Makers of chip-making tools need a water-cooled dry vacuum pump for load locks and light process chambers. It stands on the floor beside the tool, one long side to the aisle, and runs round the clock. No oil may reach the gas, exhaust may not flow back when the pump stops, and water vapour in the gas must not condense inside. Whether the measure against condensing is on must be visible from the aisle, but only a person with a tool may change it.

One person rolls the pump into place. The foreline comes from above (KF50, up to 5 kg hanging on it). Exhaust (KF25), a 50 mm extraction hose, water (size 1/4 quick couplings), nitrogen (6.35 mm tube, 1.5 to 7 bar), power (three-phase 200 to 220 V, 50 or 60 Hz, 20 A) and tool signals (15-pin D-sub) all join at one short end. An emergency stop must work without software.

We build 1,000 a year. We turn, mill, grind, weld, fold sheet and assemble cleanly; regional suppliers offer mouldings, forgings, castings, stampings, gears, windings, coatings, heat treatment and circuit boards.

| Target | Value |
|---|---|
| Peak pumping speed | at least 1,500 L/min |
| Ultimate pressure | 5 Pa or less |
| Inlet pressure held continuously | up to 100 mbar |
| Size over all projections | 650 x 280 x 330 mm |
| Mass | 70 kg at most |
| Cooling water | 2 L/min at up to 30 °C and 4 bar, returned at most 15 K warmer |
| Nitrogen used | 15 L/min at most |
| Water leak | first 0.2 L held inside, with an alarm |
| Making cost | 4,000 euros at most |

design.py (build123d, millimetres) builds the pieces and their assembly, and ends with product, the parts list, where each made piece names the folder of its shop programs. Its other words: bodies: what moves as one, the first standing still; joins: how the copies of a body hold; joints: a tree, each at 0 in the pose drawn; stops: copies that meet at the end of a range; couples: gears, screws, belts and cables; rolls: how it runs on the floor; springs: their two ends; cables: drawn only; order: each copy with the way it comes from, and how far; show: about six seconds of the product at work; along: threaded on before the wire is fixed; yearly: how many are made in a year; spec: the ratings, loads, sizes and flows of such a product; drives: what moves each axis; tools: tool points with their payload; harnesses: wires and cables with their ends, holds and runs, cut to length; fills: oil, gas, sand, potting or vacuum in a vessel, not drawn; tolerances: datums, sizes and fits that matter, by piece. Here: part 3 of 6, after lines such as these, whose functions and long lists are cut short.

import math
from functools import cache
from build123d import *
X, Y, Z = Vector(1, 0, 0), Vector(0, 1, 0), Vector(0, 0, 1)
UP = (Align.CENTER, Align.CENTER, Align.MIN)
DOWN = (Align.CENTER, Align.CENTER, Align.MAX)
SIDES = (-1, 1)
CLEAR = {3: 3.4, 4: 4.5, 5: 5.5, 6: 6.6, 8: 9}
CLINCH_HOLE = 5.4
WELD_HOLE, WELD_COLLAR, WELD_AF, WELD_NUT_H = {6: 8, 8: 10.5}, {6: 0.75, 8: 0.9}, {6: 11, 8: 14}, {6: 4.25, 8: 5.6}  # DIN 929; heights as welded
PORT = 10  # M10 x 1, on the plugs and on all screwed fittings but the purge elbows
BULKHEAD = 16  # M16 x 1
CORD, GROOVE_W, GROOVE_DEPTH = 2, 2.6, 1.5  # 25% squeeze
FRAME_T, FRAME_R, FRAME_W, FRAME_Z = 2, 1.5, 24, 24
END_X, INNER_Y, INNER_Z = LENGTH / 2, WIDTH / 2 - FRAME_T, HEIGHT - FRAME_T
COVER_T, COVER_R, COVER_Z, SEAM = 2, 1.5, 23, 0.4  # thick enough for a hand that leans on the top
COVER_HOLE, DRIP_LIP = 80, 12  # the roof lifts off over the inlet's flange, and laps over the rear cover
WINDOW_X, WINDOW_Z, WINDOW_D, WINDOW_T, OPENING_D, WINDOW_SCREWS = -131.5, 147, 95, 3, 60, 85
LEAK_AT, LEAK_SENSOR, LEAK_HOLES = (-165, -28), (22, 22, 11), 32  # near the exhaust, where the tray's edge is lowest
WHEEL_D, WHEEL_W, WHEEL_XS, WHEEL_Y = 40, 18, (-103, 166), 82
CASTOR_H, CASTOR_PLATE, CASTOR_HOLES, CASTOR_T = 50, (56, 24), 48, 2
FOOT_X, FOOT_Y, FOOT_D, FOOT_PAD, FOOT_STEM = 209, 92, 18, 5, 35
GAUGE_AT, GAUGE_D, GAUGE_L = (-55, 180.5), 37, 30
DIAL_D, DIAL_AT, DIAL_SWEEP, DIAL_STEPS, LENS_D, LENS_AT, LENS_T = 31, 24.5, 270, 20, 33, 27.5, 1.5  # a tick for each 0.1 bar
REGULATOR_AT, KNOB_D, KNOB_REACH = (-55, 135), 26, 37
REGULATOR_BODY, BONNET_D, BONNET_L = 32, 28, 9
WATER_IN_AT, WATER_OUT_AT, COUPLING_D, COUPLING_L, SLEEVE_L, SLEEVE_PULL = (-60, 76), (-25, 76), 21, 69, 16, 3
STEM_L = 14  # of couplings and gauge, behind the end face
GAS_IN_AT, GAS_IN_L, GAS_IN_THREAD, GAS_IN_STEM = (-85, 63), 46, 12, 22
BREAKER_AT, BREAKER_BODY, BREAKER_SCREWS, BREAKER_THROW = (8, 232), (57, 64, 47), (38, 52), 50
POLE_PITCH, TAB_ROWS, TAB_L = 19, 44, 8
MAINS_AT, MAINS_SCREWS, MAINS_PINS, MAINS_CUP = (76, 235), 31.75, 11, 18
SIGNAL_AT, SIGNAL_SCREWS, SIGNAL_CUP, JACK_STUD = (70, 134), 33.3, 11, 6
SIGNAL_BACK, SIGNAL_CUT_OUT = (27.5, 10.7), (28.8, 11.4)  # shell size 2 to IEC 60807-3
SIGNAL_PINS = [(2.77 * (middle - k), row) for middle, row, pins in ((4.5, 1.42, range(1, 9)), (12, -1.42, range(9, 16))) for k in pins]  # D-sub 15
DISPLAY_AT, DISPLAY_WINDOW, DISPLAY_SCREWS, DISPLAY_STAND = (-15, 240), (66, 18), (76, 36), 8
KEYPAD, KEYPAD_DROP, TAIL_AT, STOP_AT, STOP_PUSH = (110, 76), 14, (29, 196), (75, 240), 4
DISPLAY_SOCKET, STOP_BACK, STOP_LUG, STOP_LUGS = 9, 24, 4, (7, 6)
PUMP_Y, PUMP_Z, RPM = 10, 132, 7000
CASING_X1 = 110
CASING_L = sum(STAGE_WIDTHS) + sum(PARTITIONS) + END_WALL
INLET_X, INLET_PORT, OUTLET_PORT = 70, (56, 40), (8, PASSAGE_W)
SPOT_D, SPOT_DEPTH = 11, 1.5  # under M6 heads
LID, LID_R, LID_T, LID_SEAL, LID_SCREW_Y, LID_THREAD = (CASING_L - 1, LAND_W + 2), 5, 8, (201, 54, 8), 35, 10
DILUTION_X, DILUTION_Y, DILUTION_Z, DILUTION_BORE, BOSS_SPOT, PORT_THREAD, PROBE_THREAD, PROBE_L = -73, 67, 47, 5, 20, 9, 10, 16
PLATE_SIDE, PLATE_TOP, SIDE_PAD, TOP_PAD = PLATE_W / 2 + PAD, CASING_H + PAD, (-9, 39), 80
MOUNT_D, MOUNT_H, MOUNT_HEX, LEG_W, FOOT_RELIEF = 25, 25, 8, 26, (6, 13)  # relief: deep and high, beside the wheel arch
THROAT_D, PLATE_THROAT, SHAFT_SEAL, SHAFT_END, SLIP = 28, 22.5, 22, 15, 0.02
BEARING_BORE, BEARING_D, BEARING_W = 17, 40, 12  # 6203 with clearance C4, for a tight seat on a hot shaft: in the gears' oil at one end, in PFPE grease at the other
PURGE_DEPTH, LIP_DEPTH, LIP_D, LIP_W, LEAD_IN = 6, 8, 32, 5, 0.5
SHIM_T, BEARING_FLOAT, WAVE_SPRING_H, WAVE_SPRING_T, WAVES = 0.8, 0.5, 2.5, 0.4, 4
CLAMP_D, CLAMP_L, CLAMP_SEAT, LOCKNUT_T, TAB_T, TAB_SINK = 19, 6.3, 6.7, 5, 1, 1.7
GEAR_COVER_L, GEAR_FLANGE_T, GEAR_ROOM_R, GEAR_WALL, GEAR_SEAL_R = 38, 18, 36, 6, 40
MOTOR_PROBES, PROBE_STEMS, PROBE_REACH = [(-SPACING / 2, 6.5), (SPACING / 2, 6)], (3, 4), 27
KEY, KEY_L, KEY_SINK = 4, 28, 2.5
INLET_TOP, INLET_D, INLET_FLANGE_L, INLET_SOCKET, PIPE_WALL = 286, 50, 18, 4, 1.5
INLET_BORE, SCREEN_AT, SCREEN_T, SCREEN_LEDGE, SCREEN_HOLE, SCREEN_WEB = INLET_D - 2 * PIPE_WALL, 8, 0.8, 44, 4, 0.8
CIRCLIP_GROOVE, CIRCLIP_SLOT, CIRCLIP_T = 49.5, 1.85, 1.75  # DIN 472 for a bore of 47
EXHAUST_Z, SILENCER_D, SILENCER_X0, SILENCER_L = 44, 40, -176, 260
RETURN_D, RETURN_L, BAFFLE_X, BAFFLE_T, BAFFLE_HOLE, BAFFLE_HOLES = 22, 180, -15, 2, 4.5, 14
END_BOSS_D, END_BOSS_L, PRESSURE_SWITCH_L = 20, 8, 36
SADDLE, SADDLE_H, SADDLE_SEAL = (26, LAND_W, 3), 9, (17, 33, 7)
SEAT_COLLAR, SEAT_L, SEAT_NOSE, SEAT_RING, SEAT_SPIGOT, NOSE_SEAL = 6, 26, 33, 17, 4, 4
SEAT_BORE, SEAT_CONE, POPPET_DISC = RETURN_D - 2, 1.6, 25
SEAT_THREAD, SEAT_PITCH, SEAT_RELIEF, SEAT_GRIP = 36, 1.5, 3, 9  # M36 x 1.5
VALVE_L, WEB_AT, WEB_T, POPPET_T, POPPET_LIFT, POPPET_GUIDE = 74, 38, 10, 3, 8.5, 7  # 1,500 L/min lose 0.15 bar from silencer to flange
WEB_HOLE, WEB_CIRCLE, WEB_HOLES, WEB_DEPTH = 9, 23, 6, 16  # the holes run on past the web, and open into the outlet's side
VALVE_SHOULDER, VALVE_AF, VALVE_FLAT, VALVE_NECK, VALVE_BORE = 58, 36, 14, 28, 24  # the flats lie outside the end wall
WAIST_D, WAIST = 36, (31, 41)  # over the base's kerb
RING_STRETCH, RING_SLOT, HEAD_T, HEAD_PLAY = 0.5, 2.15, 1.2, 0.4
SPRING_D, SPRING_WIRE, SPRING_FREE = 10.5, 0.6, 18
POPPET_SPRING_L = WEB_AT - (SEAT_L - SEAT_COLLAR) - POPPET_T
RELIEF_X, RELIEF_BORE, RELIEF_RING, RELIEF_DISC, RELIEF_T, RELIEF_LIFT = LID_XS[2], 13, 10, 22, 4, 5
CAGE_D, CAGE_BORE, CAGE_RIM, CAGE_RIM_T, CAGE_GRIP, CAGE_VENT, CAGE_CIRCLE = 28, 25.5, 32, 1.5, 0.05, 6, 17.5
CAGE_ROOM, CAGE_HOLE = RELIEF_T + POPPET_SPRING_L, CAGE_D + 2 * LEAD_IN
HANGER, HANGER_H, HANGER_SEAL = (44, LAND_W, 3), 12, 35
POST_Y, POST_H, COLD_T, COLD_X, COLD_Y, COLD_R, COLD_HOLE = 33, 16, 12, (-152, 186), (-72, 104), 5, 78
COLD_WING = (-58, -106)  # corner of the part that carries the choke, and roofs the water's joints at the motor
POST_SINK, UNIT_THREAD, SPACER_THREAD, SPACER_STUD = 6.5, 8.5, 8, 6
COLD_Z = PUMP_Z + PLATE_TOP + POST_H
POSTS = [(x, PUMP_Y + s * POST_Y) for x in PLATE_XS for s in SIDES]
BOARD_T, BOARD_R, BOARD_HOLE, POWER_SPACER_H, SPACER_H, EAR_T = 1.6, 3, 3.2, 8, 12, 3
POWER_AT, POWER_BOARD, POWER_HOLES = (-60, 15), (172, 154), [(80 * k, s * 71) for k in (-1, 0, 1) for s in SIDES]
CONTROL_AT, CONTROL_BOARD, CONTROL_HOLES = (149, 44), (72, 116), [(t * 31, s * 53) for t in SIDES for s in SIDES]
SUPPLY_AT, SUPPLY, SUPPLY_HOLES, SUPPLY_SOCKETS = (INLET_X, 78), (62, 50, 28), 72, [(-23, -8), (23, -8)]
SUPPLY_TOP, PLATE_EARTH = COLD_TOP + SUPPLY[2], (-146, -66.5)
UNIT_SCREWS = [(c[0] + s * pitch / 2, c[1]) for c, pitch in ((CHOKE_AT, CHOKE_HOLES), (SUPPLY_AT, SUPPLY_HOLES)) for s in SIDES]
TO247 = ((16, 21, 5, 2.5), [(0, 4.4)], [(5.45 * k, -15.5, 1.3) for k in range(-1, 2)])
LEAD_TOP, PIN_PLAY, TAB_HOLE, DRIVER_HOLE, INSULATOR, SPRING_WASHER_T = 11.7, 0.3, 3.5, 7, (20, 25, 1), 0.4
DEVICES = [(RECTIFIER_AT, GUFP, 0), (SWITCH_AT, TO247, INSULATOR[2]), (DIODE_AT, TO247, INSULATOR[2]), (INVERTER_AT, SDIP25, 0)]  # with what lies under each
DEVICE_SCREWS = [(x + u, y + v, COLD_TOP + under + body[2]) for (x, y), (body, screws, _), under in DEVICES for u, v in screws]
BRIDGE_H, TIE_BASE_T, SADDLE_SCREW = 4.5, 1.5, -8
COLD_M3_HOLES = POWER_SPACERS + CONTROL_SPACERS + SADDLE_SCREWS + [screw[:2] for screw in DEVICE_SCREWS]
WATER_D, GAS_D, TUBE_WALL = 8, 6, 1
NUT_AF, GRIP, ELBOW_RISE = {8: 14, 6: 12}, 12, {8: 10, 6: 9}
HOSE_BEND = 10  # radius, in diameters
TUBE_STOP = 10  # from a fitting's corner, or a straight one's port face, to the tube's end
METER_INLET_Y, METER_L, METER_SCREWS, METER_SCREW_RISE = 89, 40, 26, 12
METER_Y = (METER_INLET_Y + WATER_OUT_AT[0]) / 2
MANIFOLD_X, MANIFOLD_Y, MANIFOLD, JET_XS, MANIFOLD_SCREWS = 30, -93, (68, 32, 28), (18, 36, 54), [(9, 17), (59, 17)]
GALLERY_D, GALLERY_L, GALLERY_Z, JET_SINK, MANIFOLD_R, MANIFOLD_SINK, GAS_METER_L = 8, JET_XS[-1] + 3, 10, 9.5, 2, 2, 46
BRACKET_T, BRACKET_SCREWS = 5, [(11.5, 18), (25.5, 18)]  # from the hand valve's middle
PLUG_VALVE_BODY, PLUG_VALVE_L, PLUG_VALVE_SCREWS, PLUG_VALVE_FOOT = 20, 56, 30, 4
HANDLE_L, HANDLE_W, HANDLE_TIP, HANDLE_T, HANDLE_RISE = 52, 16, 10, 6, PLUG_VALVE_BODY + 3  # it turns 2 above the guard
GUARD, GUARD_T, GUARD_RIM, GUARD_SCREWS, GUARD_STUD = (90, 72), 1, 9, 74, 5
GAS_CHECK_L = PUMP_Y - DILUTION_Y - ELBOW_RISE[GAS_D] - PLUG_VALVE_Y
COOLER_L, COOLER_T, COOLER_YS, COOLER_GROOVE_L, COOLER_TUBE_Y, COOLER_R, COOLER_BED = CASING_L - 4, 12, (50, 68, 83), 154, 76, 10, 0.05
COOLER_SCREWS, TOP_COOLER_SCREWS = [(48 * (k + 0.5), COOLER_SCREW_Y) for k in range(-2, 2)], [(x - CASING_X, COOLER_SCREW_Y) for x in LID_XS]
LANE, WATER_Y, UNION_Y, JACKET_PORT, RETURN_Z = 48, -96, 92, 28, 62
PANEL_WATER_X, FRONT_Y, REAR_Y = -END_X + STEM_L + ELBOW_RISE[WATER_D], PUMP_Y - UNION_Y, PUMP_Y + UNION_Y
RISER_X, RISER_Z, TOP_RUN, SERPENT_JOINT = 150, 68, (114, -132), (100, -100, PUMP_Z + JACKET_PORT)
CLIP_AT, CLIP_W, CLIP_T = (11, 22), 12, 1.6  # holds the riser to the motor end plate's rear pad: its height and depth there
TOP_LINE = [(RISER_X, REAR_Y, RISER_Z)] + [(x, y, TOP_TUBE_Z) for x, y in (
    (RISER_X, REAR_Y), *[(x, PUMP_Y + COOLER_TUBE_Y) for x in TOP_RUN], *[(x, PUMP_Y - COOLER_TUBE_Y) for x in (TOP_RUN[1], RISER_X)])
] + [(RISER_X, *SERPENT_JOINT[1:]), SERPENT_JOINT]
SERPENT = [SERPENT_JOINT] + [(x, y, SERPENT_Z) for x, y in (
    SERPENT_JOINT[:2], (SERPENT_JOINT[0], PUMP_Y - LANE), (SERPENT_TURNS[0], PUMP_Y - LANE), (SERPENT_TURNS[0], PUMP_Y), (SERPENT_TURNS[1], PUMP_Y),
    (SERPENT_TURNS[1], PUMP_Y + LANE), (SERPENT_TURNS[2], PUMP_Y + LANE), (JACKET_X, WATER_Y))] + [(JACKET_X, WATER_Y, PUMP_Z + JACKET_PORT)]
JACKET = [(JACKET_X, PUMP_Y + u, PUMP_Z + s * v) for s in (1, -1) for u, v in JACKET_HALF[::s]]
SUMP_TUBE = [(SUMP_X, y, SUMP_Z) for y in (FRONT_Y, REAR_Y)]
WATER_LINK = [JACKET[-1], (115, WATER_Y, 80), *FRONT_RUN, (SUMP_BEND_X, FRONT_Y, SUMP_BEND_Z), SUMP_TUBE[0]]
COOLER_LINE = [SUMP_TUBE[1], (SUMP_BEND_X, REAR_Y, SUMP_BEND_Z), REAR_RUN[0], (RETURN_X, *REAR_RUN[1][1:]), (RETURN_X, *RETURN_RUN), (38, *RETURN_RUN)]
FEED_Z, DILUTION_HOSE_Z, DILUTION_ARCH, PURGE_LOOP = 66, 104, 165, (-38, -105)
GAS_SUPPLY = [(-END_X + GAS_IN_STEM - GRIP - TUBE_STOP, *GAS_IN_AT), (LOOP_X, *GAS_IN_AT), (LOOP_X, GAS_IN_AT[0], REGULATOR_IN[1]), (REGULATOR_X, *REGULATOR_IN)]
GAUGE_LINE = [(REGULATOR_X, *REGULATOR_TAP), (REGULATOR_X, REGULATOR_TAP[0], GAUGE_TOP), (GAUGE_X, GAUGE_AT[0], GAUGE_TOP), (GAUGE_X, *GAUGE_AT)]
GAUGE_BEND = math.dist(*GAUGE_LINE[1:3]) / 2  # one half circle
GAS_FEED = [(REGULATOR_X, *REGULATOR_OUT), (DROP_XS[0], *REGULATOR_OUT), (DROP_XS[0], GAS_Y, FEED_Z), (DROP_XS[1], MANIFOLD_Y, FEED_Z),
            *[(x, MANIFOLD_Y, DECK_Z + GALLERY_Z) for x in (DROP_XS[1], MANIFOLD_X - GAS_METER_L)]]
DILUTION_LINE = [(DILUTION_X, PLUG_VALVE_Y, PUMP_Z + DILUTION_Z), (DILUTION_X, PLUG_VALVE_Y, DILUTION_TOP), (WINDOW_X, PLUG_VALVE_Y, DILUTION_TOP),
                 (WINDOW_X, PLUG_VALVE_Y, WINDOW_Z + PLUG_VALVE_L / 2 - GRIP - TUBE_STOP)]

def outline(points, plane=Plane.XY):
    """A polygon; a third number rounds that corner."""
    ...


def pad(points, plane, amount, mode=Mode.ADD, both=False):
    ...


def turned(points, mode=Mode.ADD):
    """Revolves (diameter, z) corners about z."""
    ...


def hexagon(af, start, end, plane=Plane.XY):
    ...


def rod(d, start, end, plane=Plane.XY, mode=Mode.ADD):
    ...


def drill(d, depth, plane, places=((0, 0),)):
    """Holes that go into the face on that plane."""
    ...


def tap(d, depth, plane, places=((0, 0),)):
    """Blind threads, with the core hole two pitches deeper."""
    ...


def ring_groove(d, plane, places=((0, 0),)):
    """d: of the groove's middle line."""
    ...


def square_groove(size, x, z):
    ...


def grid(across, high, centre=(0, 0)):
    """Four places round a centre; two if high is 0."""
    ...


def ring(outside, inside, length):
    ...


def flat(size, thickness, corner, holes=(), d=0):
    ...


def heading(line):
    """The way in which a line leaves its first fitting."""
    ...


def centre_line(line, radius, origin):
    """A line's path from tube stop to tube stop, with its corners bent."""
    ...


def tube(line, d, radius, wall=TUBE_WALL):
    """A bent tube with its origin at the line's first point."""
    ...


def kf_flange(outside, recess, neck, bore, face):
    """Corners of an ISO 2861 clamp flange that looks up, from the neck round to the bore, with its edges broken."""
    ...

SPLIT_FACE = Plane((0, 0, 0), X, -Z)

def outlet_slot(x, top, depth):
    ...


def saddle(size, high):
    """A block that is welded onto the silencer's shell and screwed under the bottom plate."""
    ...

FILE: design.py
def make_silencer_hanger():  # carries the relief valve's cage
    face = Plane.XY.offset(HANGER_H)
    with BuildPart() as part:
        add(saddle(HANGER, HANGER_H))
        drill(CAGE_HOLE, HANGER_H, face)
        drill(CAGE_RIM, CAGE_RIM_T, face)
        drill(SPOT_D, HANGER_H - SADDLE_H, SPLIT_FACE, [(0, s * LID_SCREW_Y) for s in SIDES])
        ring_groove(HANGER_SEAL + CORD, face)
    return part.part


def make_silencer_saddle():
    with BuildPart() as part:
        add(saddle(SADDLE, SADDLE_H))
        outlet_slot(0, SADDLE_H, SADDLE_H)
        square_groove(SADDLE_SEAL, 0, SADDLE_H)
    return part.part


def make_valve_seat():  # the silencer's outlet end
    bore, spigot, nose, root = SEAT_BORE, SILENCER_D - 2 * PIPE_WALL - 0.2, SEAT_NOSE - 0.1, SEAT_NOSE - 2 * GROOVE_DEPTH
    groove, relief, thread_end, undercut = SEAT_L - NOSE_SEAL, SEAT_COLLAR + SEAT_RELIEF, SEAT_COLLAR + SEAT_GRIP, SEAT_THREAD - 1.6 * SEAT_PITCH
    with BuildPart() as part:
        turned([(bore, 0), (RETURN_D + 0.1, 0), (RETURN_D + 0.1, -SEAT_SPIGOT), (spigot - 1, -SEAT_SPIGOT), (spigot, LEAD_IN - SEAT_SPIGOT), (spigot, 0),
                (SILENCER_D, 0), (SILENCER_D, SEAT_COLLAR), (undercut, SEAT_COLLAR), (undercut, relief),
                (SEAT_THREAD, relief), (SEAT_THREAD, thread_end), (SEAT_THREAD - 2, thread_end + 1), (nose, thread_end + 1),
                (nose, groove - GROOVE_W / 2), (root, groove - GROOVE_W / 2), (root, groove + GROOVE_W / 2), (nose, groove + GROOVE_W / 2),
                (nose, SEAT_L - LEAD_IN), (nose - 1, SEAT_L), (bore + 2 * SEAT_CONE, SEAT_L), (bore, SEAT_L - SEAT_CONE)])
    return part.part


def guide_web(z, hole, circle, depth):
    """The poppet's guide, with the gas holes round it, from the floor of the valve's room."""
    rod(POPPET_GUIDE, z, z + WEB_T, mode=Mode.SUBTRACT)
    with Locations((0, 0, z)), PolarLocations(circle / 2, WEB_HOLES):
        Cylinder(hole / 2, depth, align=UP, mode=Mode.SUBTRACT)


def make_exhaust_body():  # KF25 to ISO 2861
    relief, seal_bore = SEAT_THREAD + 0.4, SEAT_GRIP + SEAT_RELIEF
    with BuildPart() as part:
        turned([(0, WEB_AT), (SEAT_NOSE, WEB_AT), (SEAT_NOSE, seal_bore + 1.5), (SEAT_THREAD - SEAT_PITCH, seal_bore), (relief, seal_bore), (relief, SEAT_GRIP),
                (SEAT_THREAD, SEAT_GRIP), (SEAT_THREAD, 0), (SILENCER_D - 1, 0), (SILENCER_D, LEAD_IN), (SILENCER_D, VALVE_SHOULDER - 1),
                (SILENCER_D - 2, VALVE_SHOULDER), (VALVE_NECK, VALVE_SHOULDER), *kf_flange(40, 26.2, VALVE_NECK, VALVE_BORE, VALVE_L),
                (VALVE_BORE, WEB_AT + WEB_T), (0, WEB_AT + WEB_T)])
        guide_web(WEB_AT, WEB_HOLE, WEB_CIRCLE, WEB_DEPTH)
        with Locations((0, 0, WAIST[0])):
            add(ring(SILENCER_D + 1, WAIST_D, WAIST[1] - WAIST[0]), mode=Mode.SUBTRACT)
        with Locations(*[(s * (VALVE_AF / 2 + 5), 0, VALVE_SHOULDER) for s in SIDES]):
            Box(10, SILENCER_D, VALVE_FLAT, align=DOWN, mode=Mode.SUBTRACT)
    return part.part


def make_relief_cage():  # its rim is pressed into the hanger, and shut in by the bottom plate
    rim, end = CAGE_RIM + CAGE_GRIP, CAGE_ROOM + WEB_T
    with BuildPart() as part:
        turned([(CAGE_BORE, 0), (rim, 0), (rim, CAGE_RIM_T), (CAGE_D, CAGE_RIM_T), (CAGE_D, end - LEAD_IN), (CAGE_D - 2 * LEAD_IN, end), (0, end),
                (0, CAGE_ROOM), (CAGE_BORE, CAGE_ROOM)])
        guide_web(CAGE_ROOM, CAGE_VENT, CAGE_CIRCLE, WEB_T)
    return part.part


def poppet(disc, thick, bore, seal, lift):
    """Its head enters the seat's bore, and the ring behind it closes on the seat's cone."""
    hub, end = thick + POPPET_SPRING_L - lift, thick + POPPET_SPRING_L + WEB_T + 1
    pilot, stem = SPRING_D - 3 * SPRING_WIRE, POPPET_GUIDE - 0.25  # hot PTFE swells by 0.1
    head, root, tip = bore - HEAD_PLAY, seal + RING_STRETCH, -RING_SLOT - HEAD_T
    with BuildPart() as part:
        turned([(0, tip), (head - 2 * LEAD_IN, tip), (head, tip + LEAD_IN), (head, -RING_SLOT), (root, -RING_SLOT), (root, 0),
                (disc, 0), (disc, thick - 1), (disc - 2, thick), (pilot, thick), (pilot, hub), (stem, hub), (stem, end - LEAD_IN), (stem - 1, end), (0, end)])
    return part.part


def make_poppet():
    return poppet(POPPET_DISC, POPPET_T, SEAT_BORE, SEAT_RING, POPPET_LIFT)


def make_relief_poppet():
    return poppet(RELIEF_DISC, RELIEF_T, RELIEF_BORE, RELIEF_RING, RELIEF_LIFT)


def make_poppet_spring():
    return ring(SPRING_D, SPRING_D - 2 * SPRING_WIRE, POPPET_SPRING_L)


# ---------------------------------------------------------------- water, nitrogen, boards

def cold_plate_outline():
    (x0, x1), (y0, y1) = COLD_X, COLD_Y
    with BuildSketch() as sketch:
        add(outline([(*corner, COLD_R) for corner in ((x0, y0), (COLD_WING[0], y0), COLD_WING, (x1, COLD_WING[1]), (x1, y1), (x0, y1))]))
        with Locations((INLET_X, PUMP_Y)):
            Circle(COLD_HOLE / 2, mode=Mode.SUBTRACT)
    return sketch.sketch


def cold_plate_groove():
    """It follows the tube, and runs out through the plate's edge at both ends."""
    first, last = [Vector(line[0]) - heading(line) * (TUBE_STOP + 2 * WATER_D) for line in (SERPENT[1:], SERPENT[-2::-1])]
    return centre_line([first, *SERPENT[2:-2], last], 2 * WATER_D, (0, 0, COLD_Z))


def make_cold_plate():
    path, start = cold_plate_groove()
    top = Plane.XY.offset(COLD_T)
    with BuildPart() as part:
        extrude(cold_plate_outline(), COLD_T, dir=Z)
        with BuildSketch(Plane(start.origin, Z, start.z_dir)), Locations((-WATER_D / 2, 0)):
            SlotCenterToCenter(WATER_D, WATER_D + 0.06)
        sweep(path=path, mode=Mode.SUBTRACT)
        drill(CLEAR[6], COLD_T, top, POSTS)
        drill(SPOT_D, POST_SINK, top, POSTS)
        tap(4, UNIT_THREAD, top, [*UNIT_SCREWS, PLATE_EARTH])
        tap(3, SPACER_THREAD, top, COLD_M3_HOLES)
    return part.part


def make_cold_plate_tube():
    return tube(SERPENT, WATER_D, 2 * WATER_D)


def make_jacket_tube():
    return tube(JACKET, WATER_D, 2 * WATER_D)


def make_sump_tube():
    return tube(SUMP_TUBE, WATER_D, 0)


def make_water_link():
    return tube(WATER_LINK, WATER_D, 2 * WATER_D)


def make_cooler_tube():
    return tube(COOLER_LINE, WATER_D, 2 * WATER_D)


def cooler_outline():
    (inner, land, outer), end, tongue = COOLER_YS, COOLER_L / 2, COOLER_GROOVE_L / 2
    half = [(end, inner, 2), (end, land, 2), (tongue, land, COOLER_R), (tongue, outer, 1)]
    return outline(half + [(-p[0], *p[1:]) for p in half[::-1]])


def cooler_bar(plan, screws):
    with BuildPart() as part:
        extrude(plan, COOLER_T, dir=Z)
        with BuildSketch(Plane.YZ), Locations((COOLER_TUBE_Y, COOLER_T)):
            SlotCenterToCenter(WATER_D, WATER_D + 2 * COOLER_BED, rotation=90)
        extrude(amount=COOLER_L / 2, both=True, mode=Mode.SUBTRACT)
        drill(CLEAR[5], COOLER_T, Plane.XY.offset(COOLER_T), screws)
    return part.part


def make_casing_cooler():  # takes the heat of compression to the water; screwed on with heat paste
    return cooler_bar(cooler_outline(), COOLER_SCREWS)


def top_cooler_outline():
    end, inner, outer = COOLER_L / 2, COOLER_YS[0], COOLER_YS[-1]
    return outline([(end, inner, 2), (end, outer, 2), (-end, outer, 2), (-end, inner, 2)])


def make_top_cooler():  # lies on the upper casing with heat paste, its groove upward
    return cooler_bar(top_cooler_outline(), TOP_COOLER_SCREWS)


def make_top_cooler_tube():
    return tube(TOP_LINE, WATER_D, 2 * WATER_D)


def make_gas_feed_tube():
    return tube(GAS_FEED, GAS_D, 2 * GAS_D)


def make_gas_supply_tube():
    return tube(GAS_SUPPLY, GAS_D, 2 * GAS_D)


def make_gauge_tube():
    return tube(GAUGE_LINE, GAS_D, GAUGE_BEND)


def make_dilution_tube():
    return tube(DILUTION_LINE, GAS_D, 2 * GAS_D)


def make_hose(line, d):  # lines from the cabinet to the sprung block are soft
    return tube(line, d, HOSE_BEND * d)

def make_gas_manifold():
    length, width, height = MANIFOLD
    top, end, jets = Plane.XY.offset(height), Plane((0, 0, GALLERY_Z), Y, -X), [(x, 0) for x in JET_XS]
    with BuildPart() as part:
        with BuildSketch(), Locations((0, -PORT)):
            RectangleRounded(length, width, MANIFOLD_R, align=Align.MIN)
        extrude(amount=height)
        tap(PORT, PORT_THREAD, end)
        drill(GALLERY_D, GALLERY_L, end)
        tap(PORT, JET_SINK - 2, top, jets)
        drill(5, height - GALLERY_Z, top, jets)
        drill(CLEAR[4], height, top, MANIFOLD_SCREWS)
        drill(8, MANIFOLD_SINK, top, MANIFOLD_SCREWS)
    return part.part


def make_valve_bracket():
    arm = GUARD_SCREWS / 2 + 6
    with BuildPart() as part:
        pad([(-arm, -6, 3), (arm, -6, 3), (arm, 6, 3), (31, 25, 3), (4, 25, 3), (-arm, 6, 3)], Plane.XY, BRACKET_T)
        drill(4, BRACKET_T, Plane.XY.offset(BRACKET_T), grid(PLUG_VALVE_SCREWS, 0) + grid(GUARD_SCREWS, 0))
        drill(CLEAR[4], BRACKET_T, Plane.XY.offset(BRACKET_T), BRACKET_SCREWS)
    return part.part


def handle_outline(play=0):
    tip, waist, end = HANDLE_TIP / 2 + play, HANDLE_W / 2 + play, HANDLE_L / 2 + play
    return [(s * x, s * y, r + play) for s in SIDES for x, y, r in ((tip, -end, 3), (waist, 0, 20), (tip, end, 3))]


def make_valve_guard():
    """With the window off, it keeps fingers from the hot block and the wiring. It goes on over the upright handle."""
    bend = 2 * GUARD_T
    with BuildPart() as part:
        for plane, (across, along) in ((Plane.XZ, GUARD), (Plane.YZ, GUARD[::-1])):
            outer, inner = across / 2, across / 2 - GUARD_T
            pad([(-outer, GUARD_RIM), (-outer, 0, bend), (outer, 0, bend), (outer, GUARD_RIM), (inner, GUARD_RIM), (inner, GUARD_T, GUARD_T),
                 (-inner, GUARD_T, GUARD_T), (-inner, GUARD_RIM)], plane, along / 2 - bend - 0.5, both=True)
        pad(handle_outline(1), Plane.XY, GUARD_T, Mode.SUBTRACT)
        drill(CLEAR[4], GUARD_T, Plane.XY.offset(GUARD_T), grid(GUARD_SCREWS, 0))
    return part.part


def make_power_board():
    with BuildPart() as part:
        add(flat(POWER_BOARD, BOARD_T, BOARD_R, POWER_HOLES, BOARD_HOLE))
        top = Plane((-POWER_AT[0], -POWER_AT[1], BOARD_T))
        drill(DRIVER_HOLE, BOARD_T, top, [screw[:2] for screw in DEVICE_SCREWS])
        for (x, y), (*_, leads), _ in DEVICES:
            for u, v, d in leads:
                drill(d + PIN_PLAY, BOARD_T, top, [(x + u, y + v)])
    return part.part


def make_control_board():
    return flat(CONTROL_BOARD, BOARD_T, BOARD_R, CONTROL_HOLES, BOARD_HOLE)


# ---------------------------------------------------------------- standard parts

@cache
def make_cap_screw(d, length):  # ISO 4762
    head, key = {4: (7, 3), 5: (8.5, 4), 6: (10, 5)}[d]
    with BuildPart() as part:
        turned([(0, -length), (0.8 * d, -length), (d, 0.1 * d - length), (d, 0), (head, 0), (head, 0.9 * d), (0.9 * head, d), (0, d)])
        with BuildSketch(Plane.XY.offset(d)):
            RegularPolygon(key / 2, 6, major_radius=False)
        extrude(amount=-0.55 * d, mode=Mode.SUBTRACT)
    return part.part


@cache
def make_pan_screw(d, length):  # ISO 7045
    head, high = {3: (5.6, 2.4), 4: (8, 3.1)}[d]
    with BuildPart() as part:
        turned([(0, -length), (0.8 * d, -length), (d, 0.1 * d - length), (d, 0), (head, 0), (head, high, 0.55 * high), (0, high)])
        with BuildSketch(Plane.XY.offset(high)):
            Rectangle(d, d / 4)
            Rectangle(d / 4, d)
        extrude(amount=-0.6 * high, mode=Mode.SUBTRACT)
    return part.part


@cache
def make_button_screw():  # ISO 7380 M8 x 10
    with BuildPart() as part:
        with BuildSketch(Plane.XZ):
            with BuildLine():
                Polyline((3, 4.4), (0, 4.4), (0, -10), (3.4, -10), (4, -9.4), (4, 0), (7, 0), (7, 0.7))
                RadiusArc((3, 4.4), (7, 0.7), 8)
            make_face()
        revolve(axis=Axis.Z)
        with BuildSketch(Plane.XY.offset(4.4)):
            RegularPolygon(2.5, 6, major_radius=False)
        extrude(amount=-2.6, mode=Mode.SUBTRACT)
    return part.part


@cache
def make_ring(outside, inside, length):  # washers, bearing rings, standoffs
    return ring(outside, inside, length)


@cache
def make_wave_spring():  # pressed to its working height
    rise, angles = (WAVE_SPRING_H - WAVE_SPRING_T) / 2, [k * math.pi / (4 * WAVES) for k in range(8 * WAVES)]
    with BuildPart() as part:
        with BuildLine(mode=Mode.PRIVATE) as rims:
            for r in ((LIP_D + 1) / 2, (BEARING_D - 1) / 2):
                Spline([(r * math.cos(a), r * math.sin(a), rise * (1 - math.cos(WAVES * a))) for a in angles], periodic=True)
        extrude(Face.make_surface_from_curves(*rims.edges()), WAVE_SPRING_T, dir=Z)
    return part.part


@cache
def make_nut(d, af, high):
    with BuildPart() as part:
        hexagon(af, 0, high)
        turned([(d, 0), (af, 0), (1.2 * af, 0.06 * af), (1.2 * af, high - 0.06 * af), (af, high), (d, high)], Mode.INTERSECT)
    return part.part


@cache
def make_weld_nut(d):  # DIN 929: the collar centres it in its hole
    with BuildPart() as part:
        add(make_nut(d, WELD_AF[d], WELD_NUT_H[d]))
        with Locations((0, 0, -WELD_COLLAR[d])):
            add(ring(WELD_HOLE[d] - 0.1, d, WELD_COLLAR[d]))
    return part.part


@cache
def make_clinch_nut():
    with BuildPart() as part:
        turned([(4, -0.9), (CLINCH_HOLE, -0.9), (CLINCH_HOLE, 0), (7.9, 0), (7.9, 2), (4, 2)])
    return part.part


@cache
def make_pin(d, length):
    with BuildPart() as part:
        Cylinder(d / 2, length, align=UP)
        chamfer(part.edges().filter_by(GeomType.CIRCLE), d / 10)
    return part.part


@cache
def make_locknut():  # KM2, M15 x 1
    with BuildPart() as part:
        turned([(SHAFT_END, 0), (21, 0), (25, 1.2), (25, LOCKNUT_T), (SHAFT_END, LOCKNUT_T)])
        with PolarLocations(12.5, 4):
            Box(4, 4, LOCKNUT_T, align=UP, mode=Mode.SUBTRACT)
    return part.part


@cache
def make_lock_washer():  # MB2: the inner tab lies in the shaft's slot, and one outer tab is bent into the nut
    with BuildPart() as part:
        with BuildSketch():
            Circle(21 / 2)
            with PolarLocations(11, 10, start_angle=360 / 11, angular_range=3600 / 11):
                Rectangle(5, 3.8)
            Circle(SHAFT_END / 2 + 0.05, mode=Mode.SUBTRACT)
            with Locations((0, SHAFT_END / 2)):
                Rectangle(KEY - 0.2, 3)
            with Locations((10.5, 0)):
                Rectangle(2.2, 3.8)
        extrude(amount=TAB_T)
        with Locations((11.1, 0)):
            Box(TAB_T, 3.8, 4, align=UP)
    return part.part


@cache
def make_taper_clamp():  # as the locknut has drawn it tight
    with BuildPart() as part:
        add(ring(CLAMP_D, SHAFT_END - SLIP, CLAMP_L))
        chamfer(part.edges().filter_by(GeomType.CIRCLE).group_by(SortBy.RADIUS)[-1], 0.7)
    return part.part


def make_circlip():  # DIN 472
    lug, eye = INLET_BORE / 2 - 3.2, 2.5
    with BuildPart() as part:
        with BuildSketch():
            Circle(CIRCLIP_GROOVE / 2)
            with Locations((1, 0)):
                Circle(CIRCLIP_GROOVE / 2 - 3.4, mode=Mode.SUBTRACT)
            Rectangle(INLET_D, 12, align=(Align.MIN, Align.CENTER), mode=Mode.SUBTRACT)
            with PolarLocations(lug, 2, start_angle=-20, angular_range=80):
                Circle(eye + 0.3)
                Circle(eye / 2, mode=Mode.SUBTRACT)
        extrude(amount=CIRCLIP_T)
    return part.part


@cache
def make_key():  # DIN 6885 A
    with BuildPart() as part:
        with BuildSketch():
            SlotOverall(KEY_L, KEY)
        extrude(amount=KEY)
    return part.part


@cache
def make_spacer(d, af, high, stud):
    with BuildPart() as part:
        hexagon(af, 0, high)
        rod(d, -stud, 0)
        drill(d, 0.7 * high, Plane.XY.offset(high))
    return part.part


@cache
def make_o_ring(bore):
    with BuildPart() as part:
        Torus((bore + CORD) / 2, CORD / 2)
    return part.part


@cache
def make_laid_ring(length, width, corner):
    """An O-ring as it lies in an oval or oblong groove."""
    with BuildSketch() as groove:
        SlotOverall(length, width) if 2 * corner == width else RectangleRounded(length, width, corner)
    path = groove.wire()
    with BuildPart() as part:
        with BuildSketch(Plane(path @ 0, Z, path % 0)):
            Circle(CORD / 2)
        sweep(path=path)
    return part.part


@cache
def make_split_cord():  # as the bearing plates have pressed it to length
    with BuildPart() as part:
        rod(CORD, 0, CASING_L, Plane.YZ)
    return part.part


@cache
def make_lip_seal():
    with BuildPart() as part:
        turned([(LIP_D + 0.08, 0), (LIP_D + 0.08, LIP_W), (LIP_D - 3, LIP_W), (LIP_D - 3, 1.5), (SHAFT_SEAL + 3.5, 1.5), (SHAFT_SEAL + 1.5, LIP_W - 0.5),
                (SHAFT_SEAL, LIP_W - 0.5), (SHAFT_SEAL, LIP_W - 1.5), (SHAFT_SEAL + 2, 0)])
    return part.part


@cache
def make_oil_plug():
    with BuildPart() as part:
        turned([(0, -GEAR_WALL), (PORT, -GEAR_WALL), (PORT, 0), (14, 0), (14, 3, 0.5), (0, 3)])
        with BuildSketch(Plane.XY.offset(3)):
            RegularPolygon(2.5, 6, major_radius=False)
        extrude(amount=-5, mode=Mode.SUBTRACT)
    return part.part


def make_drain_valve():  # shut
    with BuildPart() as part:
        turned([(0, -GEAR_WALL), (PORT, -GEAR_WALL), (PORT, 0), (6, 0), (6, 16), (7, 16), (5.5, 20), (0, 20)])
        hexagon(14, 0, 5)
        hexagon(9, 5, 10)
        drill(4, 12, Plane.XY.offset(20))
    return part.part


def make_sight_glass():
    with BuildPart() as part:
        hexagon(20, 0, 6)
        rod(BULKHEAD, -GEAR_WALL, 0)
        drill(13, 2, Plane.XY.offset(6))
        drill(12, GEAR_WALL + 1, Plane.XY.offset(1))
    return part.part


def make_inlet_grommet():  # its lip grips the flange's neck, and its membrane lets the block sway
    neck, rim, lip, t = INLET_D + 3.4, COVER_HOLE - 5, COVER_HOLE + 8, 1.5
    with BuildPart() as part:
        turned([(neck, t - 1), (rim, t - 1), (rim, -COVER_T - t), (lip - 4, -COVER_T - t), (lip - 2, -COVER_T), (COVER_HOLE, -COVER_T), (COVER_HOLE, 0),
                (lip, 0), (lip - 2, t), (neck + 2, t), (neck + 2, t + 1), (neck, t + 1)])
    return part.part


def make_tube_clip():
    """Origin under its screw's head, on the face that it lies on; the tube runs along y."""
    reach, rise = RISER_X - CASING_X1 - CLIP_AT[1], UNION_Y - PLATE_SIDE
    loop = Plane((reach, 0, rise), X, Y)
    with BuildPart() as part:
        with Locations((reach / 2 - CLIP_W / 4, 0)):
            add(flat((reach + CLIP_W / 2, CLIP_W), CLIP_T, 2))
        Hole(CLEAR[4] / 2)
        rod(2 * rise - 0.2, -CLIP_W / 2, CLIP_W / 2, loop)
        rod(WATER_D, -CLIP_W / 2, CLIP_W / 2, loop, Mode.SUBTRACT)
    return part.part


def make_gland():  # M12
    with BuildPart() as part:
        turned([(0, -8), (12, -8), (12, 5.5), (16.8, 5.5), (16.8, 16), (12, 22), (0, 22)])
        hexagon(15, 0, 3.5)
        Hole(3.25)
    return part.part


# ---------------------------------------------------------------- bought running gear

@cache
def make_castor_fork():  # origin on the axle
    top, gap = CASTOR_H - WHEEL_D / 2, WHEEL_W / 2 + 0.5
    with BuildPart() as part:
        with Locations((0, 0, top - CASTOR_T)):
            add(flat(CASTOR_PLATE, CASTOR_T, 3, grid(CASTOR_HOLES, 0), CLEAR[4]))
        for start in (gap, -gap - CASTOR_T):
            pad([(-18, top - CASTOR_T), (-6, -6, 5), (6, -6, 5), (18, top - CASTOR_T)], Plane.XZ.offset(start), CASTOR_T)
        rod(6, -gap - CASTOR_T - 1, gap + CASTOR_T + 1, Plane.XZ)
    return part.part


@cache
def make_castor_wheel():
    half = [(6.1, WHEEL_W / 2), (12, WHEEL_W / 2), (12, 3), (30, 3), (30, WHEEL_W / 2), (WHEEL_D, WHEEL_W / 2, 2)]
    with BuildPart() as part:
        turned(half + [(p[0], -p[1], *p[2:]) for p in half[::-1]])
    return part.part


@cache
def make_foot():
    with BuildPart() as part:
        turned([(0, 0), (FOOT_D, 0, 1.5), (FOOT_D, FOOT_PAD / 2), (8, FOOT_PAD / 2), (8, FOOT_PAD + FOOT_STEM), (0, FOOT_PAD + FOOT_STEM)])
        hexagon(FOOT_D + 1, FOOT_PAD / 2, FOOT_PAD)
    return part.part


@cache
def make_rubber_mount():
    with BuildPart() as part:
        hexagon(17, 0, MOUNT_HEX)  # for a spanner
        turned([(0, MOUNT_HEX), (MOUNT_D, MOUNT_HEX), (MOUNT_D, MOUNT_HEX + 1.5), (MOUNT_D - 3, MOUNT_HEX + 4), (MOUNT_D - 3, MOUNT_H - 4), (MOUNT_D, MOUNT_H - 1.5),
                (MOUNT_D, MOUNT_H), (6, MOUNT_H), (6, MOUNT_H + 10), (0, MOUNT_H + 10)])
        drill(6, 9, Plane.XY.offset(9))
    return part.part


# ---------------------------------------------------------------- bought fittings and valves

@cache
def make_orifice(bore):
    with BuildPart() as part:
        turned([(bore, -4), (5, -4), (5, 0), (7, 0), (7, 2), (bore, 2)])
        with Locations((0, 0, 2)):
            Box(7, 1, 1, align=DOWN, mode=Mode.SUBTRACT)
    return part.part


def compression_end(d, plane, start=0):
    """A fitting's leg and nut along the plane's normal."""
    rod(d + 3, start, TUBE_STOP, plane)
    hexagon(NUT_AF[d], TUBE_STOP, TUBE_STOP + GRIP, plane)
    rod(d, TUBE_STOP, TUBE_STOP + GRIP, plane, Mode.SUBTRACT)


@cache
def make_connector(d):
    with BuildPart() as part:
        rod(PORT, -6, 0)
        hexagon(13, 0, 5)
        compression_end(d, Plane.XY)
        Hole(d / 2 - TUBE_WALL)
    return part.part


@cache
def make_elbow(d, thread):
    """Origin on the port's face; the tube leaves along x."""
    leg, bore = Plane((0, 0, ELBOW_RISE[d]), Y, X), d - 2 * TUBE_WALL
    with BuildPart() as part:
        rod(thread, -min(thread, 6), 0)
        Box(d + 5, d + 5, ELBOW_RISE[d] + d / 2 + 2.5, align=UP)
        compression_end(d, leg)
        rod(bore, -bore / 2 - 0.5, TUBE_STOP, leg, Mode.SUBTRACT)
        rod(min(bore - 0.2, thread - 2.5), -6, ELBOW_RISE[d], mode=Mode.SUBTRACT)
    return part.part


@cache
def make_union_elbow():
    """Origin at the corner; the tubes leave along z and x."""
    bore = WATER_D - 2 * TUBE_WALL
    with BuildPart() as part:
        Box(13, 13, 13)
        compression_end(WATER_D, Plane.XY)
        compression_end(WATER_D, Plane.YZ)
        rod(bore, -bore / 2 - 0.5, TUBE_STOP, Plane.YZ, Mode.SUBTRACT)
        rod(bore - 0.2, 0, TUBE_STOP, mode=Mode.SUBTRACT)
    return part.part


def make_straight_union():
    with BuildPart() as part:
        hexagon(12, -3, 3)
        compression_end(WATER_D, Plane.XY)
        compression_end(WATER_D, Plane.XY.reverse())
        Hole(WATER_D / 2 - TUBE_WALL)
    return part.part


def make_standpipe_elbow():
    """Origin at the corner; the standpipe looks along z, and the hose leaves along x."""
    bore, pipe = GAS_D - 2 * TUBE_WALL, WINDOW_Z - PLUG_VALVE_L / 2 + GRIP - DILUTION_HOSE_Z
    with BuildPart() as part:
        Box(11, 11, 11)
        rod(GAS_D, 0, pipe)
        compression_end(GAS_D, Plane.YZ)
        rod(bore, -bore / 2 - 0.5, TUBE_STOP, Plane.YZ, Mode.SUBTRACT)
        rod(bore - 0.2, 0, pipe, mode=Mode.SUBTRACT)
    return part.part


@cache
def make_coupling_body():
    neck, barrel, collar = 14, COUPLING_D - 3.5, COUPLING_L - SLEEVE_L - SLEEVE_PULL
    with BuildPart() as part:
        turned([(6, 8 - STEM_L), (PORT, 8 - STEM_L), (PORT, -STEM_L), (BULKHEAD, -STEM_L), (BULKHEAD, 1), (neck, 1), (neck, 27), (COUPLING_D - 1, 42),
                (COUPLING_D - 1, 44), (barrel, 44), (barrel, 45.5), (COUPLING_D, 45.5, 0.6), (COUPLING_D, collar, 0.6), (barrel, collar), (barrel, COUPLING_L),
                (12, COUPLING_L), (12, collar), (6, collar)])
        hexagon(20, 0, 7)
        rod(6, 0, 7, mode=Mode.SUBTRACT)
    return part.part


@cache
def make_coupling_sleeve():
    bore, start = COUPLING_D - 3.4, COUPLING_L - SLEEVE_L
    with BuildPart() as part:
        turned([(bore, start), (COUPLING_D, start, 0.6), (COUPLING_D, COUPLING_L, 1), (bore, COUPLING_L)])
    return part.part


def make_gas_inlet():  # takes 6.35 tube
    with BuildPart() as part:
        turned([(0, -GAS_IN_STEM), (10, -GAS_IN_STEM), (10, -12), (GAS_IN_THREAD, -12), (GAS_IN_THREAD, 0), (19, 0), (19, 11), (14, 11), (14, 28), (13, 31.5),
                (11, 31.5), (11, 33.5), (14, 33.5, 0.5), (14, GAS_IN_L, 1.5), (0, GAS_IN_L)])
        with Locations((0, 0, 11)):
            add(make_nut(6, 17, 13))
        Hole(2)
        drill(6.35, 15, Plane.XY.offset(GAS_IN_L))
        drill(GAS_D, GRIP, Plane.XY.offset(GRIP - GAS_IN_STEM))
    return part.part


def make_gauge():
    with BuildPart() as part:
        turned([(0, 8 - STEM_L), (PORT, 8 - STEM_L), (PORT, -STEM_L), (BULKHEAD, -STEM_L), (BULKHEAD, 0), (GAUGE_D - 1, 0), (GAUGE_D - 1, 10), (GAUGE_D, 10),
                (GAUGE_D, GAUGE_L, 1.5), (DIAL_D, GAUGE_L), (DIAL_D, DIAL_AT), (0, DIAL_AT)])
        rod(LENS_D, LENS_AT, LENS_AT + LENS_T, mode=Mode.SUBTRACT)
        with BuildSketch(Plane.XY.offset(DIAL_AT)):
            for steps, length in ((DIAL_STEPS, 2), (DIAL_STEPS // 5, 4)):
                with PolarLocations(DIAL_D / 2 - 1, steps + 1, 90 - DIAL_SWEEP / 2, DIAL_SWEEP, endpoint=True):
                    Rectangle(length, 0.5, align=(Align.MAX, Align.CENTER))
        extrude(amount=-0.3, mode=Mode.SUBTRACT)
        drill(1.6, 6, Plane.XY.offset(DIAL_AT))
    return part.part


def make_gauge_hand():
    with BuildPart() as part:
        pad([(-1, -4), (1, -4), (0.2, DIAL_D / 2 - 2), (-0.2, DIAL_D / 2 - 2)], Plane.XY.offset(1), 0.5)
        turned([(0, -6), (1.5, -6), (1.5, 0.5), (4, 0.5), (4, 2), (0, 2)])
    return part.part


def make_gauge_lens():  # under the rolled bezel
    with BuildPart() as part:
        rod(LENS_D, 0, LENS_T)
    return part.part


def make_regulator_body():
    middle = (0, 0, -FRAME_T - REGULATOR_BODY / 2)
    with BuildPart() as part:
        with Locations(middle):
            Box(REGULATOR_BODY, REGULATOR_BODY, REGULATOR_BODY)
        fillet(part.edges().filter_by(Axis.Z), 4)
        rod(BONNET_D, -FRAME_T, BONNET_L)
        rod(16, BONNET_L, KNOB_REACH - 8)
        for way in (X, -X, -Y):
            drill(PORT, 8, Plane(middle, Z, way).offset(REGULATOR_BODY / 2))
        rod(5, -REGULATOR_BODY / 2, REGULATOR_BODY / 2, Plane(middle, Z, X), Mode.SUBTRACT)
        rod(4, 0, REGULATOR_BODY / 2, Plane(middle, Z, -Y), Mode.SUBTRACT)
    return part.part


def make_regulator_knob():
    with BuildPart() as part:
        turned([(16.1, BONNET_L), (KNOB_D, BONNET_L), (KNOB_D, KNOB_REACH - 4, 0.5), (KNOB_D - 2, KNOB_REACH - 4), (KNOB_D - 2, KNOB_REACH, 2),
                (0, KNOB_REACH), (0, KNOB_REACH - 7), (16.1, KNOB_REACH - 7)])
    return part.part


def make_hand_valve_body():
    """Origin on its foot; the gas runs along y."""
    with BuildPart() as part:
        add(flat((PLUG_VALVE_SCREWS + 10, 12), PLUG_VALVE_FOOT, 3, grid(PLUG_VALVE_SCREWS, 0), CLEAR[4]))
        Box(PLUG_VALVE_BODY, 26, PLUG_VALVE_BODY, align=UP)
        for s in SIDES:
            compression_end(GAS_D, Plane((0, s * (PLUG_VALVE_L / 2 - GRIP - TUBE_STOP), PLUG_VALVE_BODY / 2), X, Y * s))
        rod(4, -PLUG_VALVE_L / 2, PLUG_VALVE_L / 2, Plane((0, 0, PLUG_VALVE_BODY / 2), X, Y), Mode.SUBTRACT)
        drill(12, PLUG_VALVE_BODY - 2, Plane.XY.offset(PLUG_VALVE_BODY))
    return part.part


def make_hand_valve_handle():
    with BuildPart() as part:
        pad(handle_outline(), Plane.XY.offset(HANDLE_RISE), HANDLE_T)
        fillet(part.edges().group_by(Axis.Z)[-1], 1.5)
        rod(11.94, 2, HANDLE_RISE)
        rod(4, -HANDLE_W, HANDLE_W, Plane((0, 0, PLUG_VALVE_BODY / 2), X, Y), Mode.SUBTRACT)
    return part.part


def make_gas_check_valve():
    with BuildPart() as part:
        rod(PORT, -6, 0)
        hexagon(14, 0, GAS_CHECK_L)
        Hole(2)
        drill(PORT, 8, Plane.XY.offset(GAS_CHECK_L))
    return part.part


def make_gas_flow_sensor():
    """Origin at its outlet; the gas runs along x."""
    with BuildPart() as part:
        with Locations((0, 0, 1 - GALLERY_Z)):
            Box(GAS_METER_L, 18, 26, align=(Align.MAX, Align.CENTER, Align.MIN))
        fillet(part.edges().filter_by(Axis.X), 2)
        rod(PORT, 0, 6, Plane.YZ)
        rod(4, -GAS_METER_L, 6, Plane.YZ, Mode.SUBTRACT)
        rod(PORT, -GAS_METER_L, 8 - GAS_METER_L, Plane.YZ, Mode.SUBTRACT)
    return part.part


def make_water_flow_sensor():
    """Origin in the middle of its bore; the water runs toward -y."""
    back, stub = -END_X + FRAME_T - PANEL_WATER_X, METER_Y - WATER_OUT_AT[0] - TUBE_STOP
    with BuildPart() as part:
        with Locations((back, 0, -8)):
            Box(11 - back, METER_L, 28, align=(Align.MIN, Align.CENTER, Align.MIN))
        fillet(part.edges().filter_by(Axis.X), 2)
        rod(WATER_D, -stub, stub, Plane.XZ)
        rod(WATER_D - 2 * TUBE_WALL, -stub, stub, Plane.XZ, Mode.SUBTRACT)
        drill(3, 8, Plane((back, 0, METER_SCREW_RISE), Y, -X), grid(METER_SCREWS, 0))
    return part.part


# ---------------------------------------------------------------- bought electrics

def make_temperature_sensor():
    with BuildPart() as part:
        rod(6, -8, PROBE_L)
        hexagon(10, 0, 6)
    return part.part


def make_thermostat():
    with BuildPart() as part:
        add(make_temperature_sensor())
        rod(9, 0, PROBE_L)
    return part.part


def make_winding_sensor(stem):
    with BuildPart() as part:
        add(make_temperature_sensor())
        rod(stem, -PROBE_REACH, 0)
    return part.part


def make_leak_sensor():  # water creeps into the slit under its eye
    with BuildPart() as part:
        add(make_eared_unit(*LEAK_SENSOR, LEAK_HOLES))
        Box(14, LEAK_SENSOR[1], 0.5, align=UP, mode=Mode.SUBTRACT)
    return part.part


def make_pressure_switch():
    with BuildPart() as part:
        turned([(0, -END_BOSS_L), (PORT, -END_BOSS_L), (PORT, 0), (18, 0), (18, PRESSURE_SWITCH_L, 2), (0, PRESSURE_SWITCH_L)])
        hexagon(19, 0, 14)
        drill(3, END_BOSS_L, Plane.XY)
    return part.part


def make_breaker_body():
    with BuildPart() as part:
        with Locations((0, 0, -FRAME_T)):
            Box(*BREAKER_BODY, align=DOWN)
            Box(53, 31, FRAME_T + 1, align=UP)
        rod(16.2, -23.2, 23.2, Plane.YZ, Mode.SUBTRACT)
        drill(3, 8, Plane.XY.offset(-FRAME_T), grid(*BREAKER_SCREWS))
        with Locations((0, 0, -FRAME_T - BREAKER_BODY[2])), GridLocations(POLE_PITCH, TAB_ROWS, 3, 2):  # 6.3 tabs
            Box(0.8, 6.3, TAB_L, align=DOWN)
    return part.part


def make_breaker_handle():
    with BuildPart() as part:
        rod(16, -23, 23, Plane.YZ)
        with GridLocations(POLE_PITCH, 0, 3, 1):
            Box(7, 5, 18, align=UP)
        rod(7, -23, 23, Plane((0, 0, 18), Y, X))
    return part.part


def make_mains_receptacle():  # shell 22, four pins
    with BuildPart() as part:
        add(flat((41, 41), EAR_T, 4, grid(MAINS_SCREWS, MAINS_SCREWS), CLEAR[3]))
        turned([(0, -12), (32, -12), (32, 1), (35, 1), (35, 21), (30, 21), (30, 4), (0, 4)])
        with GridLocations(MAINS_PINS, MAINS_PINS, 2, 2):
            Cylinder(1.8, 2 * MAINS_CUP)
    return part.part


def make_signal_socket():  # D-sub 15
    with BuildPart() as part:
        add(flat((39.2, 12.5), 1, 1, grid(SIGNAL_SCREWS, 0), 3.1))
        pad([(-12.7, 4, 2), (-11.3, -4, 2), (11.3, -4, 2), (12.7, 4, 2)], Plane.XY, 7, both=True)
        with BuildSketch():
            RectangleRounded(*SIGNAL_BACK, 2.5)
        extrude(amount=-4)
        drill(1, 5, Plane.XY.offset(7), SIGNAL_PINS)
        with Locations(*SIGNAL_PINS):
            Cylinder(0.7, SIGNAL_CUP, align=DOWN)
    return part.part


def make_display():  # 16 x 2 characters
    with BuildPart() as part:
        add(flat((84, 44), BOARD_T, 1, grid(*DISPLAY_SCREWS), 3.2))
        Box(70, 26, BOARD_T + DISPLAY_STAND - FRAME_T - 0.5, align=UP)
        Box(42, 19, 3, align=DOWN)
        Box(9.9, 5.7, DISPLAY_SOCKET, align=DOWN)  # JST PH 4
        with Locations((0, 0, -DISPLAY_SOCKET)):
            Box(8, 4.7, 5, align=UP, mode=Mode.SUBTRACT)
    return part.part


def make_keypad():
    with BuildPart() as part:
        with BuildSketch():
            with Locations((0, -KEYPAD_DROP)):
                RectangleRounded(*KEYPAD, 4)
            RectangleRounded(*DISPLAY_WINDOW, 1, mode=Mode.SUBTRACT)
        extrude(amount=1)
        with BuildSketch(), Locations((0, -30)), GridLocations(20, 0, 5, 1):
            RectangleRounded(14, 12, 2)
        extrude(amount=1.5)
    return part.part


def make_stop_body():
    with BuildPart() as part:
        turned([(0, -STOP_BACK), (14, -STOP_BACK), (14, -13), (BULKHEAD, -13), (BULKHEAD, 0), (22, 0), (22, 7), (10.1, 7), (10.1, -6), (0, -6)])
        with Locations((0, 0, -STOP_BACK)), GridLocations(*STOP_LUGS, 2, 2):
            Box(2.8, 0.5, STOP_LUG, align=DOWN)
    return part.part


def make_stop_button():
    with BuildPart() as part:
        turned([(0, -1), (10, -1), (10, 7 + STOP_PUSH), (30, 7 + STOP_PUSH), (30, 21, 5), (0, 21)])
    return part.part


def make_eared_unit(length, width, height, holes):
    """A filter, choke, supply or sensor on a base with two screw holes along x."""
    with BuildPart() as part:
        add(flat((holes + 10, width), EAR_T, 3, grid(holes, 0), CLEAR[4]))
        with BuildSketch():
            RectangleRounded(length, width, 2)
        extrude(amount=height)
    return part.part


def make_control_supply():
    with BuildPart() as part:
        add(make_eared_unit(*SUPPLY, SUPPLY_HOLES))
        for place, socket in zip(SUPPLY_SOCKETS, ((8.7, 12, 7.2), (5.9, 7.5, 5.2))):  # JST VH 3 and XH 2
            with Locations((*place, SUPPLY[2])):
                Box(*socket, align=DOWN, mode=Mode.SUBTRACT)
    return part.part


def tie_bridge():
    """The bundle lies along x, and the tie passes under the bridge."""
    Box(8, 4, BRIDGE_H, align=UP)
    with Locations((0, 0, TIE_BASE_T)):
        Box(4, 4, TIE_BASE_T, align=UP, mode=Mode.SUBTRACT)


@cache
def make_tie_mount():
    with BuildPart() as part:
        add(flat((13, 13), TIE_BASE_T, 1))
        tie_bridge()
    return part.part


@cache
def make_tie_saddle():
    with BuildPart() as part:
        with Locations((SADDLE_SCREW / 2, 0)):
            add(flat((17, 8), TIE_BASE_T, 2, [(SADDLE_SCREW / 2, 0)], CLEAR[3]))
        tie_bridge()
    return part.part


def make_semiconductor(package):
    (*body, lead_z), screws, leads = package
    with BuildPart() as part:
        add(flat(body[:2], body[2], 1, screws, TAB_HOLE))
        for u, v, d in leads:
            root = [max(1 - size / 2, min(p, size / 2 - 1)) for p, size in zip((u, v), body)]
            with Locations(((u + root[0]) / 2, (v + root[1]) / 2, lead_z)):
                Box(abs(u - root[0]) + d + 0.2, abs(v - root[1]) + d + 0.2, 0.6)
            rod(d, lead_z, LEAD_TOP, Plane((u, v, 0)))
    return part.part


def make_insulator():
    return flat(INSULATOR[:2], INSULATOR[2], 1, TO247[1], TAB_HOLE)


# ---------------------------------------------------------------- places

def at(point, z=Z, x=None):
    return Plane(point, x_dir=x or (Y * z.X if abs(z.X) > 0.5 else X), z_dir=z).location


def left(place, out=0):
    """On the utility end, looking out."""
    return at((-END_X - out, *place), -X)


def right(place, out=0):
    return at((END_X + out, *place), X)


def flank(side, x, z, out=0):
    """On a long side, looking out, from the face that the covers lie on."""
    return at((x, side * (INNER_Y + out), z), Y * side, X * -side)
